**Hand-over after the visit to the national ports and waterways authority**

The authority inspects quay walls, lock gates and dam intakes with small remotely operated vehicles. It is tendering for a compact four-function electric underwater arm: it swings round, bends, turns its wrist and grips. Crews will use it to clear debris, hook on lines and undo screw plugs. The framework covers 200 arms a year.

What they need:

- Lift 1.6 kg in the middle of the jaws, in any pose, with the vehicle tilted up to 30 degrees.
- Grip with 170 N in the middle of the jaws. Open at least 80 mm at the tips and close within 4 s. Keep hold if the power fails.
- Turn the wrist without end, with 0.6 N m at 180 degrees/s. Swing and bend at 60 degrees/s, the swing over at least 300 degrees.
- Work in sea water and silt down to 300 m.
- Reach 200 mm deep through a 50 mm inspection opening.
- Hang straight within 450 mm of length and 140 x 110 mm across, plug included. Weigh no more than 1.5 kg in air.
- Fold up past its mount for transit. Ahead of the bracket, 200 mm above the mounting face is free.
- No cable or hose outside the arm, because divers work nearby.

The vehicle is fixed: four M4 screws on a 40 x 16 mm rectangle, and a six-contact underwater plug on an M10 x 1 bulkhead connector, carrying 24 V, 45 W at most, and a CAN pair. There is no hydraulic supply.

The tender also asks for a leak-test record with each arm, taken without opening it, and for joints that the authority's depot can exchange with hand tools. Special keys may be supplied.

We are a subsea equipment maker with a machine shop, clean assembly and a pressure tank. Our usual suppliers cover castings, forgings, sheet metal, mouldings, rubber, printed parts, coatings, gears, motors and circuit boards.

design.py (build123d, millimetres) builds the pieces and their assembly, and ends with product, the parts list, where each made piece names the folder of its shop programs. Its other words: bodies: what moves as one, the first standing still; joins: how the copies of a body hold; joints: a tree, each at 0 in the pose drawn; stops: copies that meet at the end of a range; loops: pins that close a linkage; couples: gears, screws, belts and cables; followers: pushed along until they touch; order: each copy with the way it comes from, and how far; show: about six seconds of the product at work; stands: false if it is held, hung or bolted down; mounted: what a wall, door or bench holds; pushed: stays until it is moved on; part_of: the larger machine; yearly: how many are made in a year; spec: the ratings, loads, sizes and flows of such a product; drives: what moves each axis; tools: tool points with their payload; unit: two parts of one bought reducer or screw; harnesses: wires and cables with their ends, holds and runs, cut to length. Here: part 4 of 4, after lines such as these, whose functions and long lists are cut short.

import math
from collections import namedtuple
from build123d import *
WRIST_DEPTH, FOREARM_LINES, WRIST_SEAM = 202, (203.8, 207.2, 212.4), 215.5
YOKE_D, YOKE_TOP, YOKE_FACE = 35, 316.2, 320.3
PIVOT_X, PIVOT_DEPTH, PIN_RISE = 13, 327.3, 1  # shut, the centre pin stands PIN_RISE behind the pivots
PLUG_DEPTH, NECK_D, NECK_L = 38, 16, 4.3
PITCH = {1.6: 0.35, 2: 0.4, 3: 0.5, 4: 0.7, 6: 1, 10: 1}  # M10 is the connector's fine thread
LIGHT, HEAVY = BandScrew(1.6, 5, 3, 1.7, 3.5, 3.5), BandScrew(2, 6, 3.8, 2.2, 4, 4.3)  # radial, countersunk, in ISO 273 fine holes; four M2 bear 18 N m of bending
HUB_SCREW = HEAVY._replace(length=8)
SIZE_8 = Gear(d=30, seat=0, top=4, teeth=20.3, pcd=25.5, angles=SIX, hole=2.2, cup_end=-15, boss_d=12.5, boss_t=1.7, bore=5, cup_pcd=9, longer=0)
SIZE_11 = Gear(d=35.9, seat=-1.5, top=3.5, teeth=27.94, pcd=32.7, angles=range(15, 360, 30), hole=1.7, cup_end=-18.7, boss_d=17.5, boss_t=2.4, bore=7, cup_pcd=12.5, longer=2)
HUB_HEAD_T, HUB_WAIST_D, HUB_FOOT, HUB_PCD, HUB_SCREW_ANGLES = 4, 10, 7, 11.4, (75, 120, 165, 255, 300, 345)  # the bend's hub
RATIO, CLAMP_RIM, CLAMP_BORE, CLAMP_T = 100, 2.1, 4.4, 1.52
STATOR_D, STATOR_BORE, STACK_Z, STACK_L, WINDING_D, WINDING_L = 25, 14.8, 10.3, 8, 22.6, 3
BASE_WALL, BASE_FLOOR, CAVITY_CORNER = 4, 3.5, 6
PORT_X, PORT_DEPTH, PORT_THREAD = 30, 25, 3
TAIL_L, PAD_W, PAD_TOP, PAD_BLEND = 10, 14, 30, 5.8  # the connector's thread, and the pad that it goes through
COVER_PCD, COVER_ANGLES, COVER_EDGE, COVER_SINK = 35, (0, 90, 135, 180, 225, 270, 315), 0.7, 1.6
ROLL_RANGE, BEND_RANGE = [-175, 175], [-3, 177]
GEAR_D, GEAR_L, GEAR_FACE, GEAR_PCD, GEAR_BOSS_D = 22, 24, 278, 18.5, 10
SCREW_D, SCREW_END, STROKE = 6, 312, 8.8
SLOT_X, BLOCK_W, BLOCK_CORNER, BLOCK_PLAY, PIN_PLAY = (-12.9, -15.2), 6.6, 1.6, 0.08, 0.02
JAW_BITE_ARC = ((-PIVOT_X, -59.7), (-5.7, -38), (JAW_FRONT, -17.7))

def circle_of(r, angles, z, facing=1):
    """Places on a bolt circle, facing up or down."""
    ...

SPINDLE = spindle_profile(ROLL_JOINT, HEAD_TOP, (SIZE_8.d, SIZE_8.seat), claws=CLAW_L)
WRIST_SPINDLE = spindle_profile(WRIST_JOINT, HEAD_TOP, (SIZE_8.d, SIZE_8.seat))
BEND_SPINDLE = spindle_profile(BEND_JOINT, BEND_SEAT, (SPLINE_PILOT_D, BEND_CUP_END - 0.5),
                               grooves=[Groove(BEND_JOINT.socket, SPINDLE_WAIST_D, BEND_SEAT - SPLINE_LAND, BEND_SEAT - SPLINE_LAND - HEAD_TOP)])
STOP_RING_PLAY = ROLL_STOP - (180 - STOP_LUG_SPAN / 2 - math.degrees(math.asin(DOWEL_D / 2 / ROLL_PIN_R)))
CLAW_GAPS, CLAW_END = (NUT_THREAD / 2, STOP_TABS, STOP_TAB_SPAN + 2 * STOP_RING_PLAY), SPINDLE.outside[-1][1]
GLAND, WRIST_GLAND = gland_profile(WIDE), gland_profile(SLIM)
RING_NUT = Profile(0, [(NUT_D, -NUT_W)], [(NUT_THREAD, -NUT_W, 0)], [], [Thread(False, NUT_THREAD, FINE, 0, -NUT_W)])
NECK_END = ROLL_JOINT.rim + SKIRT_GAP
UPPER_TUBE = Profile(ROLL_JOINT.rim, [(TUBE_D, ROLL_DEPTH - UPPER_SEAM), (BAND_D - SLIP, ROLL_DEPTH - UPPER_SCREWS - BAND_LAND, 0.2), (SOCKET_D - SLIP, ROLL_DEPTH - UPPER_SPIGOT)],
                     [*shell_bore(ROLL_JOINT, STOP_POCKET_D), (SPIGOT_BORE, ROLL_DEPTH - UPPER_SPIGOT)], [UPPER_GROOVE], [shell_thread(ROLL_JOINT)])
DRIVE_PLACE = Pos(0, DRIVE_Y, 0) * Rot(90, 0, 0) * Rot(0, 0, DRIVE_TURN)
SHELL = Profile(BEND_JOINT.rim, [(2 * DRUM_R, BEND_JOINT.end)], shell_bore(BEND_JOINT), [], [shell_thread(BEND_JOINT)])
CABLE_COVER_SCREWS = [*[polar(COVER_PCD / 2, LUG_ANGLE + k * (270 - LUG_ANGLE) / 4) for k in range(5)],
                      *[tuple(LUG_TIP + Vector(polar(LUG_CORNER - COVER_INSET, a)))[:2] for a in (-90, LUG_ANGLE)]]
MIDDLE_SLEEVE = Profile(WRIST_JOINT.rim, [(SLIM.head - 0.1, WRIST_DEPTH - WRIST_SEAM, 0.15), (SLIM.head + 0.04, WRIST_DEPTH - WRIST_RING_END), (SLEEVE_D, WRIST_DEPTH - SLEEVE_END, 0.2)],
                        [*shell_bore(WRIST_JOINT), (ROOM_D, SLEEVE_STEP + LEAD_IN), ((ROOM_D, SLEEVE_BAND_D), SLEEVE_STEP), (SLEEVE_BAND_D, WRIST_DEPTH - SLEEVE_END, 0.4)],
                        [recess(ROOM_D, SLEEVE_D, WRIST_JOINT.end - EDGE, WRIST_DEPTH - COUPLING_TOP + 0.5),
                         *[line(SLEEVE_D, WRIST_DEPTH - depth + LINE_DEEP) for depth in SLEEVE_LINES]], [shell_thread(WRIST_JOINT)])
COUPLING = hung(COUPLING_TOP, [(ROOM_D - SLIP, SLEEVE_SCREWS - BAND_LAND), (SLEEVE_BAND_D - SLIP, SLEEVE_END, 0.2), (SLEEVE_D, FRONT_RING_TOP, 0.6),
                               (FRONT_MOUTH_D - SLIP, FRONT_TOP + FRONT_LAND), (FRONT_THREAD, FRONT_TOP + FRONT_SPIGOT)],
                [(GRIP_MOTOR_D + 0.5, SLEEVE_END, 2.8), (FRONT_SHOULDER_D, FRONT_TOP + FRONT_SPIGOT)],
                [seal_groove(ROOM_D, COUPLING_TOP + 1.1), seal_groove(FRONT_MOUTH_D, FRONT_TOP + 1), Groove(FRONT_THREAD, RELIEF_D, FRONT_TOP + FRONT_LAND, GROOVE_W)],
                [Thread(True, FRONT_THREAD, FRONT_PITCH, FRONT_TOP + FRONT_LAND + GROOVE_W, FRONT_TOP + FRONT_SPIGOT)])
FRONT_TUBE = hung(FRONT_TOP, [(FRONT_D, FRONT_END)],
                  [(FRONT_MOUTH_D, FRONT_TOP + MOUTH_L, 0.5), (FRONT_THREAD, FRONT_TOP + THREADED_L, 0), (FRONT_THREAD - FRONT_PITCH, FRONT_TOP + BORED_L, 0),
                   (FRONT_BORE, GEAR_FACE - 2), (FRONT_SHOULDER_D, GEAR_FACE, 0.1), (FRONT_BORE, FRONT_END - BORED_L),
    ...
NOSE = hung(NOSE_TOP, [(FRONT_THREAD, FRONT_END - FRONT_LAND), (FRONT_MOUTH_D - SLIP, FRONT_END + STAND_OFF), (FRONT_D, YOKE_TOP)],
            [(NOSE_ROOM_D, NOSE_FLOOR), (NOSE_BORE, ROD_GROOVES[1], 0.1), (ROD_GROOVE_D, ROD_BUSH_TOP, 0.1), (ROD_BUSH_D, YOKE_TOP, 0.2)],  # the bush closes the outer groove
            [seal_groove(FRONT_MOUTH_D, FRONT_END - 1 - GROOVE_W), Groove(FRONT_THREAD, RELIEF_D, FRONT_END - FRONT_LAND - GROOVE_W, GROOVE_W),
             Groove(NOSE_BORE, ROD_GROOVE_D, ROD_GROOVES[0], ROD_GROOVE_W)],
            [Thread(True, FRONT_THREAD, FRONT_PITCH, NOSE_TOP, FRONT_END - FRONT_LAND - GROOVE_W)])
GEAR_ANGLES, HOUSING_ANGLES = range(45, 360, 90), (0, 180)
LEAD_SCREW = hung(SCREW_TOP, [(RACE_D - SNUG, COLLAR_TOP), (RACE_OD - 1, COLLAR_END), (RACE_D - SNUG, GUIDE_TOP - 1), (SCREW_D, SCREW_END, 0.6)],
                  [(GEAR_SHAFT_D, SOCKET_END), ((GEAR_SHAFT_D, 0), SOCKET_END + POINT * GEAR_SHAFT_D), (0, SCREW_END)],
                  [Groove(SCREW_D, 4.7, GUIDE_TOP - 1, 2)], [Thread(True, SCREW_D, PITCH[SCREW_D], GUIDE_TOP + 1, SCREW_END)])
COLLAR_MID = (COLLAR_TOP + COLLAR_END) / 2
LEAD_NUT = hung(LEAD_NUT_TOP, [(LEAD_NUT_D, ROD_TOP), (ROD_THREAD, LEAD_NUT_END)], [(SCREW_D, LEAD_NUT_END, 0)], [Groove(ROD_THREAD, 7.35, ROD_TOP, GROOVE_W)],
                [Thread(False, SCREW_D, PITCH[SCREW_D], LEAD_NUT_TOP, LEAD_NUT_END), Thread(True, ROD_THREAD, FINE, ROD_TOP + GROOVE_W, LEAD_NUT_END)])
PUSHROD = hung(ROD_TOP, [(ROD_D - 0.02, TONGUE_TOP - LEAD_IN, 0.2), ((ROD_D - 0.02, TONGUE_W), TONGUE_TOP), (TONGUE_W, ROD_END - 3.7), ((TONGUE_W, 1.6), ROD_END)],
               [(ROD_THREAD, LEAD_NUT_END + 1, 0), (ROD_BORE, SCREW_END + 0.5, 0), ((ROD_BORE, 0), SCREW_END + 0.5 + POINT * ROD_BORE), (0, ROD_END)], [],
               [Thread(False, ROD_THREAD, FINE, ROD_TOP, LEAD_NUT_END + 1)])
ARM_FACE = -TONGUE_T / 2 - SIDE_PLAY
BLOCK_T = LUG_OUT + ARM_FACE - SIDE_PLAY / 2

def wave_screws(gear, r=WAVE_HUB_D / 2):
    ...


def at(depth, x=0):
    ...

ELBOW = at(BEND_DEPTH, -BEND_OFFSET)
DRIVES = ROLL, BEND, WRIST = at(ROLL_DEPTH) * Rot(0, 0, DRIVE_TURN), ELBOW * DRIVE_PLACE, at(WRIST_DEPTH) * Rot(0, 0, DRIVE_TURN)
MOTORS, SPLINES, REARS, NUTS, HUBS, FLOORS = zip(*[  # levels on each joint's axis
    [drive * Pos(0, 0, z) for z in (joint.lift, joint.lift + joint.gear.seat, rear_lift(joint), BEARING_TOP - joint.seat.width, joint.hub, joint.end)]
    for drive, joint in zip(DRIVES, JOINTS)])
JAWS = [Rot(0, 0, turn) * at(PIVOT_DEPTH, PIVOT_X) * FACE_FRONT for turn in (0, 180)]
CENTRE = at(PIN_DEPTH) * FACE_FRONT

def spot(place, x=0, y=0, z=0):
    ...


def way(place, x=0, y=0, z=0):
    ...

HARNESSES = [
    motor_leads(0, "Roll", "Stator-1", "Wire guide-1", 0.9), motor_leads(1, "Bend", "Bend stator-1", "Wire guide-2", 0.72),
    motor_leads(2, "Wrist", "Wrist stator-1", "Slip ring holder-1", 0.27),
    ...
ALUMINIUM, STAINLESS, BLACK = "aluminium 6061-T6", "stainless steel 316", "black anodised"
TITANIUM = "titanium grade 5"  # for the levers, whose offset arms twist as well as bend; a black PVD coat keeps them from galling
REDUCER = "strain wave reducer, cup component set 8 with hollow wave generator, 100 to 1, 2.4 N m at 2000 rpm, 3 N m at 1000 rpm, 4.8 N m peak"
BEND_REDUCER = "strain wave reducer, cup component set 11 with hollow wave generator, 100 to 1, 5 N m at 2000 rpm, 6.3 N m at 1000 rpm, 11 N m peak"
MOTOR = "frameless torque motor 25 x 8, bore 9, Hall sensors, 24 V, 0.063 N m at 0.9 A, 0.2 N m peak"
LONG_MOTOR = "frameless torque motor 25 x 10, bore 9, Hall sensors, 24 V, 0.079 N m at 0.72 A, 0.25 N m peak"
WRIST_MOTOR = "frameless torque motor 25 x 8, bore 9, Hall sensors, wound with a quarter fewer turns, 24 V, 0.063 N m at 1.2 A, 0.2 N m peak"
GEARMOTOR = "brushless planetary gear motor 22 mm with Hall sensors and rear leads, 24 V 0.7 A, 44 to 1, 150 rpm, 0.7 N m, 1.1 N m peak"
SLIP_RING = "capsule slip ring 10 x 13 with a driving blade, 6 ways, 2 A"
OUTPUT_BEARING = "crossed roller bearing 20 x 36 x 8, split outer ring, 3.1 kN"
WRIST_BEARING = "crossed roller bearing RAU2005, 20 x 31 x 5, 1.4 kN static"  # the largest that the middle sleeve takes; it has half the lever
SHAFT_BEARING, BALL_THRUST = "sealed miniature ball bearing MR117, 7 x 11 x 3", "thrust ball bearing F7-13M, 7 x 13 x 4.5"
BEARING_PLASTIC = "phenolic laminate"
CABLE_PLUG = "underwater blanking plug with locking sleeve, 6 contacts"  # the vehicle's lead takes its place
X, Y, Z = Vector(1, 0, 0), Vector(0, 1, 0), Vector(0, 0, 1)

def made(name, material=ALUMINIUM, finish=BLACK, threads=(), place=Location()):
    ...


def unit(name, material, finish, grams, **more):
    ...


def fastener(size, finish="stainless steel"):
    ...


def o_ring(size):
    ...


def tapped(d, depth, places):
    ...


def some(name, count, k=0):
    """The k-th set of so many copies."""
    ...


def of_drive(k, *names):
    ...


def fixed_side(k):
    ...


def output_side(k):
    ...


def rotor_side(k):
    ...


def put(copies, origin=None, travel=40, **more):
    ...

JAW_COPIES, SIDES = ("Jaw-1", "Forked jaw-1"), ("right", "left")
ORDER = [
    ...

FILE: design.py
    put("Test plug O-ring-1", Y), put("Test plug-1", Y), put(["Locking sleeve-1", "End ring-1", "Plug insert-1"], X),
]

AXES = ("base roll", "bend", "wrist roll")
LINKS = ("base", "upper arm", "forearm", "hand")
SHELLS = ("Upper tube-1", "Moving bend housing-1", "Middle sleeve-1")
GRIP_POINT, ROD_FORCE = spot(at(PIVOT_DEPTH + 40)), 1110

product = {
    "name": "Four-function electric underwater arm",
    "yearly": 200,
    "pieces": {
        **made("Base housing"), **made("Lid"), **made("Upper tube", threads=UPPER_TUBE.threads), **made("Fixed bend housing"),
        **made("Moving bend housing", threads=SHELL.threads, place=DRIVE_PLACE), **made("Drum cover"), **made("Cable cover"), **made("Forearm tube"),
        **made("Middle sleeve", threads=MIDDLE_SLEEVE.threads), **made("Coupling", threads=COUPLING.threads), **made("Front tube", threads=FRONT_TUBE.threads),
        **made("Nose", threads=NOSE.threads), **made("Yoke"), **made("Lever", TITANIUM, "black PVD"), **made("Jaw"), **made("Forked jaw"),
        **made("Wrist ring", STAINLESS, "dark steel"), **made("Front ring", STAINLESS, "dark steel"),
        **made("Spindle", threads=SPINDLE.threads), **made("Bend spindle", threads=BEND_SPINDLE.threads), **made("Wrist spindle", threads=WRIST_SPINDLE.threads),
        **made("Gland", threads=GLAND.threads), **made("Wrist gland", threads=WRIST_GLAND.threads), **made("Ring nut", finish="aluminium", threads=RING_NUT.threads),
        **made("Output hub", finish="aluminium"), **made("Bend output hub", finish="aluminium"), **made("Wrist output hub", finish="aluminium"),
        **made("Bearing plate", finish="aluminium"), **made("Bend bearing plate", finish="aluminium"),
        **made("Motor can", finish="aluminium"), **made("Bend motor can", finish="aluminium"), **made("Motor plate", finish="aluminium"), **made("Thrust housing"),
        **made("Wire tube", STAINLESS, "stainless steel"), **made("Bend wire tube", STAINLESS, "stainless steel"), **made("Wrist wire tube", STAINLESS, "stainless steel"),
        **made("Clamp ring", STAINLESS, "stainless steel"), **made("Bend clamp ring", STAINLESS, "stainless steel"),
        **made("Rotor shaft", STAINLESS, "stainless steel"), **made("Bend rotor shaft", STAINLESS, "stainless steel"),
        **made("Lead screw", STAINLESS, "stainless steel", LEAD_SCREW.threads), **made("Pushrod", STAINLESS, "stainless steel", PUSHROD.threads),
        **made("Pivot pin", STAINLESS, "stainless steel"), **made("Centre pin", STAINLESS, "stainless steel"),
        **made("Stop ring", "stainless spring steel 301", "stainless steel"),
        **made("Lead nut", "phosphor bronze", "bronze", LEAD_NUT.threads),
        **made("Rod bush", "acetal (POM)", "black plastic"), **made("Wire bush", "acetal (POM)", "white plastic"), **made("Magnet cap", "phenolic laminate", "brown plastic"),
        **made("Pivot bush", BEARING_PLASTIC, "black plastic"), **made("Slide block", BEARING_PLASTIC, "black plastic"),
        **made("Slip ring holder", "PA12", "grey plastic"), **made("Wire guide", "PA12", "grey plastic"),
        **made("Base board", "FR4", "green plastic"), **made("Joint board", "FR4", "green plastic"), **made("Grip board", "FR4", "green plastic"),
        "Circular spline": unit(REDUCER, "cast iron", "grey steel", 13),
        "Flexspline": unit(REDUCER, "alloy steel", "bright steel", 5.1),
        "Wave generator": unit(REDUCER, "bearing steel", "bright steel", 7.8, threads=tapped(2, 2, wave_screws(SIZE_8))),
        "Bend circular spline": unit(BEND_REDUCER, "alloy steel", "grey steel", 15),
        "Bend flexspline": unit(BEND_REDUCER, "alloy steel", "bright steel", 10),
        "Bend wave generator": unit(BEND_REDUCER, "bearing steel", "bright steel", 15, threads=tapped(2, 2, wave_screws(SIZE_11))),
        "Stator": unit(MOTOR, "electrical steel and copper", "copper", 20),
        "Rotor": unit(MOTOR, "neodymium on steel", "dark steel", 6),
        "Bend stator": unit(LONG_MOTOR, "electrical steel and copper", "copper", 24),
        "Bend rotor": unit(LONG_MOTOR, "neodymium on steel", "dark steel", 7.4),
        "Wrist stator": unit(WRIST_MOTOR, "electrical steel and copper", "copper", 20),
        "Wrist rotor": unit(WRIST_MOTOR, "neodymium on steel", "dark steel", 6),
        "Output bearing inner ring": unit(OUTPUT_BEARING, "bearing steel", "steel", 16.4),
        "Output bearing outer ring": unit(OUTPUT_BEARING, "bearing steel", "steel", 23.6),
        "Wrist output bearing inner ring": unit(WRIST_BEARING, "bearing steel", "steel", 5),
        "Wrist output bearing outer ring": unit(WRIST_BEARING, "bearing steel", "steel", 10),
        "Shaft bearing inner ring": unit(SHAFT_BEARING, "bearing steel", "steel", 0.3),
        "Shaft bearing outer ring": unit(SHAFT_BEARING, "bearing steel", "steel", 0.5),
        "Ball thrust washer": unit(BALL_THRUST, "bearing steel", "steel", 0.8),
        "Ball thrust bearing": unit(BALL_THRUST, "bearing steel", "steel", 1.3),
        "Output magnet": unit("ring magnet 10 x 6 x 3, magnetised across, neodymium N42H", "neodymium", "nickel", 1.1),
        "Rotary seal": unit("rotary shaft seal 25 x 29.9 x 2.2, filled PTFE glide ring on an NBR O-ring, 100 bar", "rubber NBR and PTFE", "black rubber", 0.6),
        "Slip ring body": unit(SLIP_RING, "plastic and gold contacts", "black plastic", 2.5),
        "Slip ring rotor": unit(SLIP_RING, "plastic and gold contacts", "brass", 1),
        "Grip gearmotor": unit(GEARMOTOR, "steel", "steel", 88, threads=tapped(2, 4.5, circle_of(GEAR_PCD / 2, GEAR_ANGLES, 0, -1))),
        "Gearmotor shaft": unit(GEARMOTOR, "steel", "steel", 1.4),
        "Bulkhead connector": unit("underwater bulkhead connector M10 x 1, 6 contacts, 5 A, 60 bar, with leads", STAINLESS, "stainless steel", 15,
                                   threads=[{"male": True, "d": 10, "pitch": PITCH[10], "from": [0, 0, 0], "to": [0, 0, -TAIL_L]},
                                            {"male": True, "d": 14, "pitch": 1, "from": [0, 0, NECK_L], "to": [0, 0, NECK_L + 10]}]),
        "Locking sleeve": unit(CABLE_PLUG, "acetal (POM)", "#141414 plastic", 8,
                               threads=[{"male": False, "d": 14, "pitch": 1, "from": [0, 0, NECK_L], "to": [0, 0, NECK_L + 12]}]),
        "End ring": unit(CABLE_PLUG, "acetal (POM)", "#141414 plastic", 3),
        "Plug insert": unit(CABLE_PLUG, "plastic and gold contacts", "dark steel", 4),
        "Board spacer": unit("aluminium round spacer M2 x 2, plain, outside 4", "aluminium", "aluminium", 0.05),
        "Friction shim": unit("diamond-coated friction shim for a size 8 flexspline, 12.5 x 5.2 x 0.1", "spring steel", "nickel", 0.06),
        "Bend friction shim": unit("diamond-coated friction shim for a size 11 flexspline, 17.5 x 7.2 x 0.1", "spring steel", "nickel", 0.15),
        "Shaft circlip": unit("shaft circlip DIN 471 7 x 0.8, groove 6.7 x 0.9", "spring steel", "blackened steel", 0.2, flexible=True),
        **{f"{name} dowel": unit("hardened dowel pin 2 m6 x 6, steel, ISO 8734", "hardened steel, 60 HRC", "ground steel", 0.15) for name in ("Hub", "Nose", "Stop")},
        "Stop pin": unit("grooved pin 4 x 12, half-length centre grooves, A4, ISO 8743", STAINLESS, "stainless steel", 1.2),
        "Test plug": unit("flanged button head screw M3 x 4, A4, ISO 7380-2", STAINLESS, "stainless steel", 0.5,
                          threads=[{"male": True, "d": PORT_THREAD, "pitch": PITCH[PORT_THREAD], "from": [0, 0, 0], "to": [0, 0, -BASE_WALL]}]),
        "Wire grommet": unit("slit cable bush 5.5 x 2.2 x 3, silicone", "silicone", "black rubber", 0.1),
        "Lid O-ring": unit("O-ring 54 x 1, NBR", "rubber NBR", "black rubber", 0.2),
        "Cable cover O-ring": unit("O-ring 34 x 1, NBR", "rubber NBR", "black rubber", 0.1),
        "Connector O-ring": o_ring("12x1"), "Test plug O-ring": o_ring("3x1"), "Tube O-ring": o_ring("32x1"), "Spindle O-ring": o_ring("32x1"),
        "Bend spindle O-ring": o_ring("34x1"), "Gland O-ring": o_ring("35.5x1"), "Wrist gland O-ring": o_ring("32x1"),
        "Drum cover O-ring": o_ring("30x1"), "Coupling O-ring": o_ring("30x1"), "Front O-ring": o_ring("28x1"), "Rod O-ring": o_ring("10x1.5"),
        **{f"{name} screw": unit(f"countersunk socket screw M{size.d} x {size.length}, A4, blackened", STAINLESS, "blackened steel", grams,
                                 threads=[{"male": True, "d": size.d, "pitch": PITCH[size.d], "from": [0, 0, (size.d - size.head) / 2], "to": [0, 0, -size.length]}])
           for name, size, grams in (("Upper band", LIGHT, 0.09), ("Lower band", HEAVY, 0.16), ("Sleeve band", LIGHT, 0.09), ("Spindle", HEAVY, 0.16), ("Hub", HUB_SCREW, 0.2))},
        **{f"{name} cover screw": fastener("ISO4762 M1.6x4", "blackened steel") for name in ("Drum", "Cable")},
        "Board screw": fastener("ISO4762 M1.6x8"), "Can screw": fastener("ISO4762 M1.6x12"), "Holder screw": fastener("ISO4762 M1.6x12"),
        "Base board screw": fastener("ISO4762 M2x5"), "Gearmotor screw": fastener("ISO4762 M2x5"), "Yoke screw": fastener("ISO4762 M2x5"),
        "Lid screw": fastener("ISO4762 M2x6"), "Grip board screw": fastener("ISO4762 M2x6"), "Cheek screw": fastener("ISO4762 M2x5"),
        "Thrust housing screw": fastener("ISO4762 M2x6"),
        # Class 12.9: M2 tightened to 0.45 N m, M1.6 to 0.22
        "Spline screw": {"bought": "ISO4762 M2x8"}, "Bend spline screw": {"bought": "ISO4762 M1.6x10"},
        "Output screw": {"bought": "ISO4762 M2x22"}, "Bend output screw": {"bought": "ISO4762 M2x8"}, "Wrist output screw": {"bought": "ISO4762 M2x16"},
        "Wave generator set screw": fastener("ISO4026 M2x2"), "Collar set screw": fastener("ISO4026 M3x4"),
        "Jaw screw": fastener("ISO7380 M4x16", "blackened steel"), "Jaw nut": fastener("ISO10511 M4"),
        "E-clip": fastener("DIN6799 3.2"), "Pin washer": {"bought": "NYLON M4", "finish": "black plastic"},
        "Centre E-clip": fastener("DIN6799 4"), "Centre washer": {"bought": "NYLON M5", "finish": "black plastic"},
    },
    "bodies": {
        "base": ["Base housing-1", "Lid-1", *fixed_side(0)],
        "stop ring": ["Stop ring-1"],
        "upper arm": ["Upper tube-1", "Tube O-ring-1", *some("Upper band screw", 8), "Fixed bend housing-1", "Stop pin-1", "Cheek screw-1", "Wire grommet-1", "Drum cover-1", "Drum cover O-ring-1",
                      *some("Drum cover screw", len(COVER_ANGLES)), "Stop dowel-1", "Wire guide-2", "Wire grommet-4", *some("Board screw", 3, 1), *output_side(0), *fixed_side(1)],
        "forearm": ["Moving bend housing-1", "Wire grommet-2", "Cable cover-1", "Cable cover O-ring-1", *some("Cable cover screw", len(CABLE_COVER_SCREWS)), "Forearm tube-1",
                    "Tube O-ring-2", *some("Lower band screw", 4), "Slip ring holder-1", *some("Holder screw", 3), "Slip ring body-1",
                    *some("Hub screw", len(HUB_SCREW_ANGLES)), *output_side(1), *fixed_side(2)],
        "hand": ["Middle sleeve-1", "Wrist ring-1", "Slip ring rotor-1", "Grip board-1", *some("Board spacer", 3), *some("Grip board screw", 3), "Coupling-1",
                 "Coupling O-ring-1", *some("Sleeve band screw", 4), "Front ring-1", "Front tube-1", *some("Front O-ring", 2), "Nose-1", "Nose dowel-1", "Grip gearmotor-1",
                 "Motor plate-1", *some("Gearmotor screw", 4), "Thrust housing-1", *some("Thrust housing screw", 2), *some("Ball thrust washer", 2),
                 *some("Rod O-ring", 2), "Rod bush-1", "Yoke-1", *some("Yoke screw", 4), *some("Pivot pin", 2), *some("Pin washer", 4), *some("E-clip", 2),
                 *output_side(2)],
        **{f"{axis} rotor": rotor_side(k) for k, axis in enumerate(AXES)},
        "lead screw": ["Lead screw-1", "Gearmotor shaft-1", "Collar set screw-1", *some("Ball thrust bearing", 2)],
        "rod": ["Pushrod-1", "Lead nut-1", "Centre pin-1", *some("Centre washer", 2), "Centre E-clip-1"],
        **{f"{side} jaw": [JAW_COPIES[k], *of_drive(k, "Lever", "Pivot bush", "Jaw screw", "Jaw nut")] for k, side in enumerate(SIDES)},
        **{f"{side} block": of_drive(k, "Slide block") for k, side in enumerate(SIDES)},
    },

    "joins": [
        *[[*of_drive(k, *pair), "glue"] for k in range(3) for pair in (
            ("Stator", "Motor can"), ("Rotor", "Rotor shaft"), ("Wire tube", "Output hub"), ("Magnet cap", "Wire tube"), ("Output magnet", "Magnet cap"))],
        ["Stop dowel-1", "Upper tube-1", "press"], ["Wire grommet-3", "Wire guide-1", "press"], ["Wire grommet-4", "Wire guide-2", "press"],
        ["Slip ring body-1", "Slip ring holder-1", "glue"],
        ["Stop pin-1", "Fixed bend housing-1", "press"], ["Wrist ring-1", "Middle sleeve-1", "press"], ["Rod bush-1", "Nose-1", "press"],
        *[[dowel, shell, "press"] for k, shell in enumerate(SHELLS) for dowel in some("Hub dowel", 2, k)], ["Nose dowel-1", "Nose-1", "press"],
        ["Wire grommet-1", "Fixed bend housing-1", "press"], ["Wire grommet-2", "Moving bend housing-1", "press"],
        ["Pivot bush-1", "Lever-1", "press"], ["Pivot bush-2", "Lever-2", "press"],
        # The spigots and the wrist ring go together wet with a PTFE jointing compound, which keeps the sea off bare aluminium beside stainless.
        # These threads, and every screw but the test plug, are sealed with a medium thread locker that a spanner frees again: listed as glue
        ["Nose-1", "Front tube-1", "glue"], ["Coupling-1", "Front tube-1", "glue"],
        # Glands and ring nuts take the low-strength grade: a gland breaks free at 20 N m or less.
        *[pair for k, shell in enumerate(SHELLS) for pair in ([*of_drive(k, "Gland"), shell, "glue"], [*of_drive(k, "Ring nut", "Spindle"), "glue"])],
    ],
    "joints": [
        {"name": "base roll", "type": "hinge", "on": "base", "moves": "upper arm", "at": spot(ROLL, z=NECK_END), "axis": Z, "range": ROLL_RANGE},
        {"name": "stop ring", "type": "hinge", "on": "base", "moves": "stop ring", "at": spot(ROLL, z=CLAW_END), "axis": Z, "range": [-STOP_RING_PLAY, STOP_RING_PLAY]},
        {"name": "bend", "type": "hinge", "on": "upper arm", "moves": "forearm", "at": spot(ELBOW), "axis": Y, "range": BEND_RANGE},
        {"name": "wrist roll", "type": "hinge", "on": "forearm", "moves": "hand", "at": spot(at(WRIST_SEAM)), "axis": Z},
        *[{"name": f"{axis} rotor", "type": "hinge", "on": link, "moves": f"{axis} rotor", "at": spot(motor, z=STACK_Z), "axis": along}
          for axis, link, motor, along in zip(AXES, LINKS, MOTORS, (Z, Y, Z))],
        {"name": "grip", "type": "slide", "on": "hand", "moves": "rod", "at": spot(at(YOKE_TOP)), "axis": -Z, "range": [0, STROKE]},
        {"name": "lead screw", "type": "hinge", "on": "hand", "moves": "lead screw", "at": spot(at(COLLAR_MID)), "axis": Z},
        {"name": "right jaw", "type": "hinge", "on": "hand", "moves": "right jaw", "at": spot(JAWS[0]), "axis": -Y},
        {"name": "left jaw", "type": "hinge", "on": "hand", "moves": "left jaw", "at": spot(JAWS[1]), "axis": Y},
        *[{"name": f"{side} block", "type": "slide", "on": f"{side} jaw", "moves": f"{side} block", "at": spot(jaw, -PIVOT_X, PIN_RISE, ARM_FACE - BLOCK_T / 2),
           "axis": way(jaw, x=-1), "range": [-x - PIVOT_X for x in SLOT_X]} for side, jaw in zip(SIDES, JAWS)],
    ],
    "stops": [{"joint": "bend", "at": BEND_RANGE[0], "between": ["Stop pin-1", "Moving bend housing-1"]},
              *[{"joint": "stop ring", "at": side * STOP_RING_PLAY, "between": ["Stop ring-1", "Spindle-1"]} for side in (-1, 1)],
              {"joint": "grip", "at": 0, "between": list(JAW_COPIES)}, {"joint": "grip", "at": STROKE, "between": ["Lead nut-1", "Nose-1"]}],
    "followers": [{"joint": "stop ring", "between": ["Stop ring-1", "Stop dowel-1"], "pushed": True}],
    "loops": [{"between": [f"{side} block", "rod"], "at": spot(CENTRE), "axis": Y} for side in SIDES],
    "couples": [*[{"follows": f"{axis} rotor", "drive": axis, "ratio": -RATIO, "between": of_drive(k, "Wave generator", "Flexspline"), "unit": True}
                  for k, axis in enumerate(AXES)],
                {"follows": "lead screw", "drive": "grip", "ratio": 360 / PITCH[SCREW_D], "between": ["Lead screw-1", "Lead nut-1"]}],
    # All torques are at the link: a reducer passes 70 %, and 0.4 N m is taken off for seal and bearing at 300 m.
    # Base roll: the motor gives 4.4 N m without end; rated is what the reducer bears at 1000 rpm, 3 N m, and peak its limit, 4.8.
    # Bend: the motor gives 5.5 N m without end and 7.5 at its 0.98 A limit, both within the reducer's figures. The payload, lifted level, takes 0.65 A.
    # Wrist: its current is limited to 1 N m, 1.6 peak.
    # Grip: its current is limited to 0.7 A. With MoS2 grease on the screw that is 1110 N at a friction of 0.15, 1310 N at 0.12 and 1490 N at 0.10;
    # the sea adds 240 N, and pin, blocks and levers are sized for the sum, 1730 N.
    "drives": [{"joint": "base roll", "by": of_drive(0, "Stator", "Rotor"), "rated": 2.6, "peak": 4.4, "speed": 60, "brake": False},
               {"joint": "bend", "by": of_drive(1, "Stator", "Rotor"), "rated": 5.1, "peak": 7.1, "speed": 60, "brake": False},
               {"joint": "wrist roll", "by": of_drive(2, "Stator", "Rotor"), "rated": 0.6, "peak": 1.2, "speed": 180, "brake": False},
               {"joint": "grip", "by": ["Grip gearmotor-1", "Gearmotor shaft-1"], "rated": ROD_FORCE, "peak": 1310, "speed": 2.5, "brake": False}],
    "tools": [{"on": "Yoke-1", "at": GRIP_POINT, "payload_kg": 1.6}],
    "harnesses": HARNESSES,
    "order": ORDER,
    "show": [{"move": {"bend": 50, "base roll": 40, "grip": 6}, "seconds": 2.4},
             {"move": {"grip": 3}, "seconds": 1.2},
             {"move": {"bend": 125, "base roll": -50, "wrist roll": 180}, "seconds": 1.6},
             {"move": {"grip": 5.5}, "seconds": 1},
             {"move": {"bend": 0, "base roll": 0, "wrist roll": 360, "grip": 0}, "seconds": 2.2}],
    "stands": False, "mounted": ["Lid-1"], "part_of": "remotely operated underwater vehicle",
    "spec": {"grams": 1100, "size": [122, None, 406], "volts": 24, "watts": 45, "ip": 68, "mates": [["Lid-1", "M4"]],
             "work": [{"drive": "grip", "by": "motor", "out": "right jaw", "travel": 34, "newtons": -170 * JAW_BITE_ARC[1][1], "rated": ROD_FORCE}],
             "loads": [{"on": "Jaw-1", "newtons": 170, "way": X, "at": spot(JAWS[0], *JAW_BITE_ARC[1])},
                       {"on": "Forked jaw-1", "newtons": 170, "way": -X, "at": spot(JAWS[1], *JAW_BITE_ARC[1])}, {"in": "Forearm tube-1", "bar": 30}]},
}
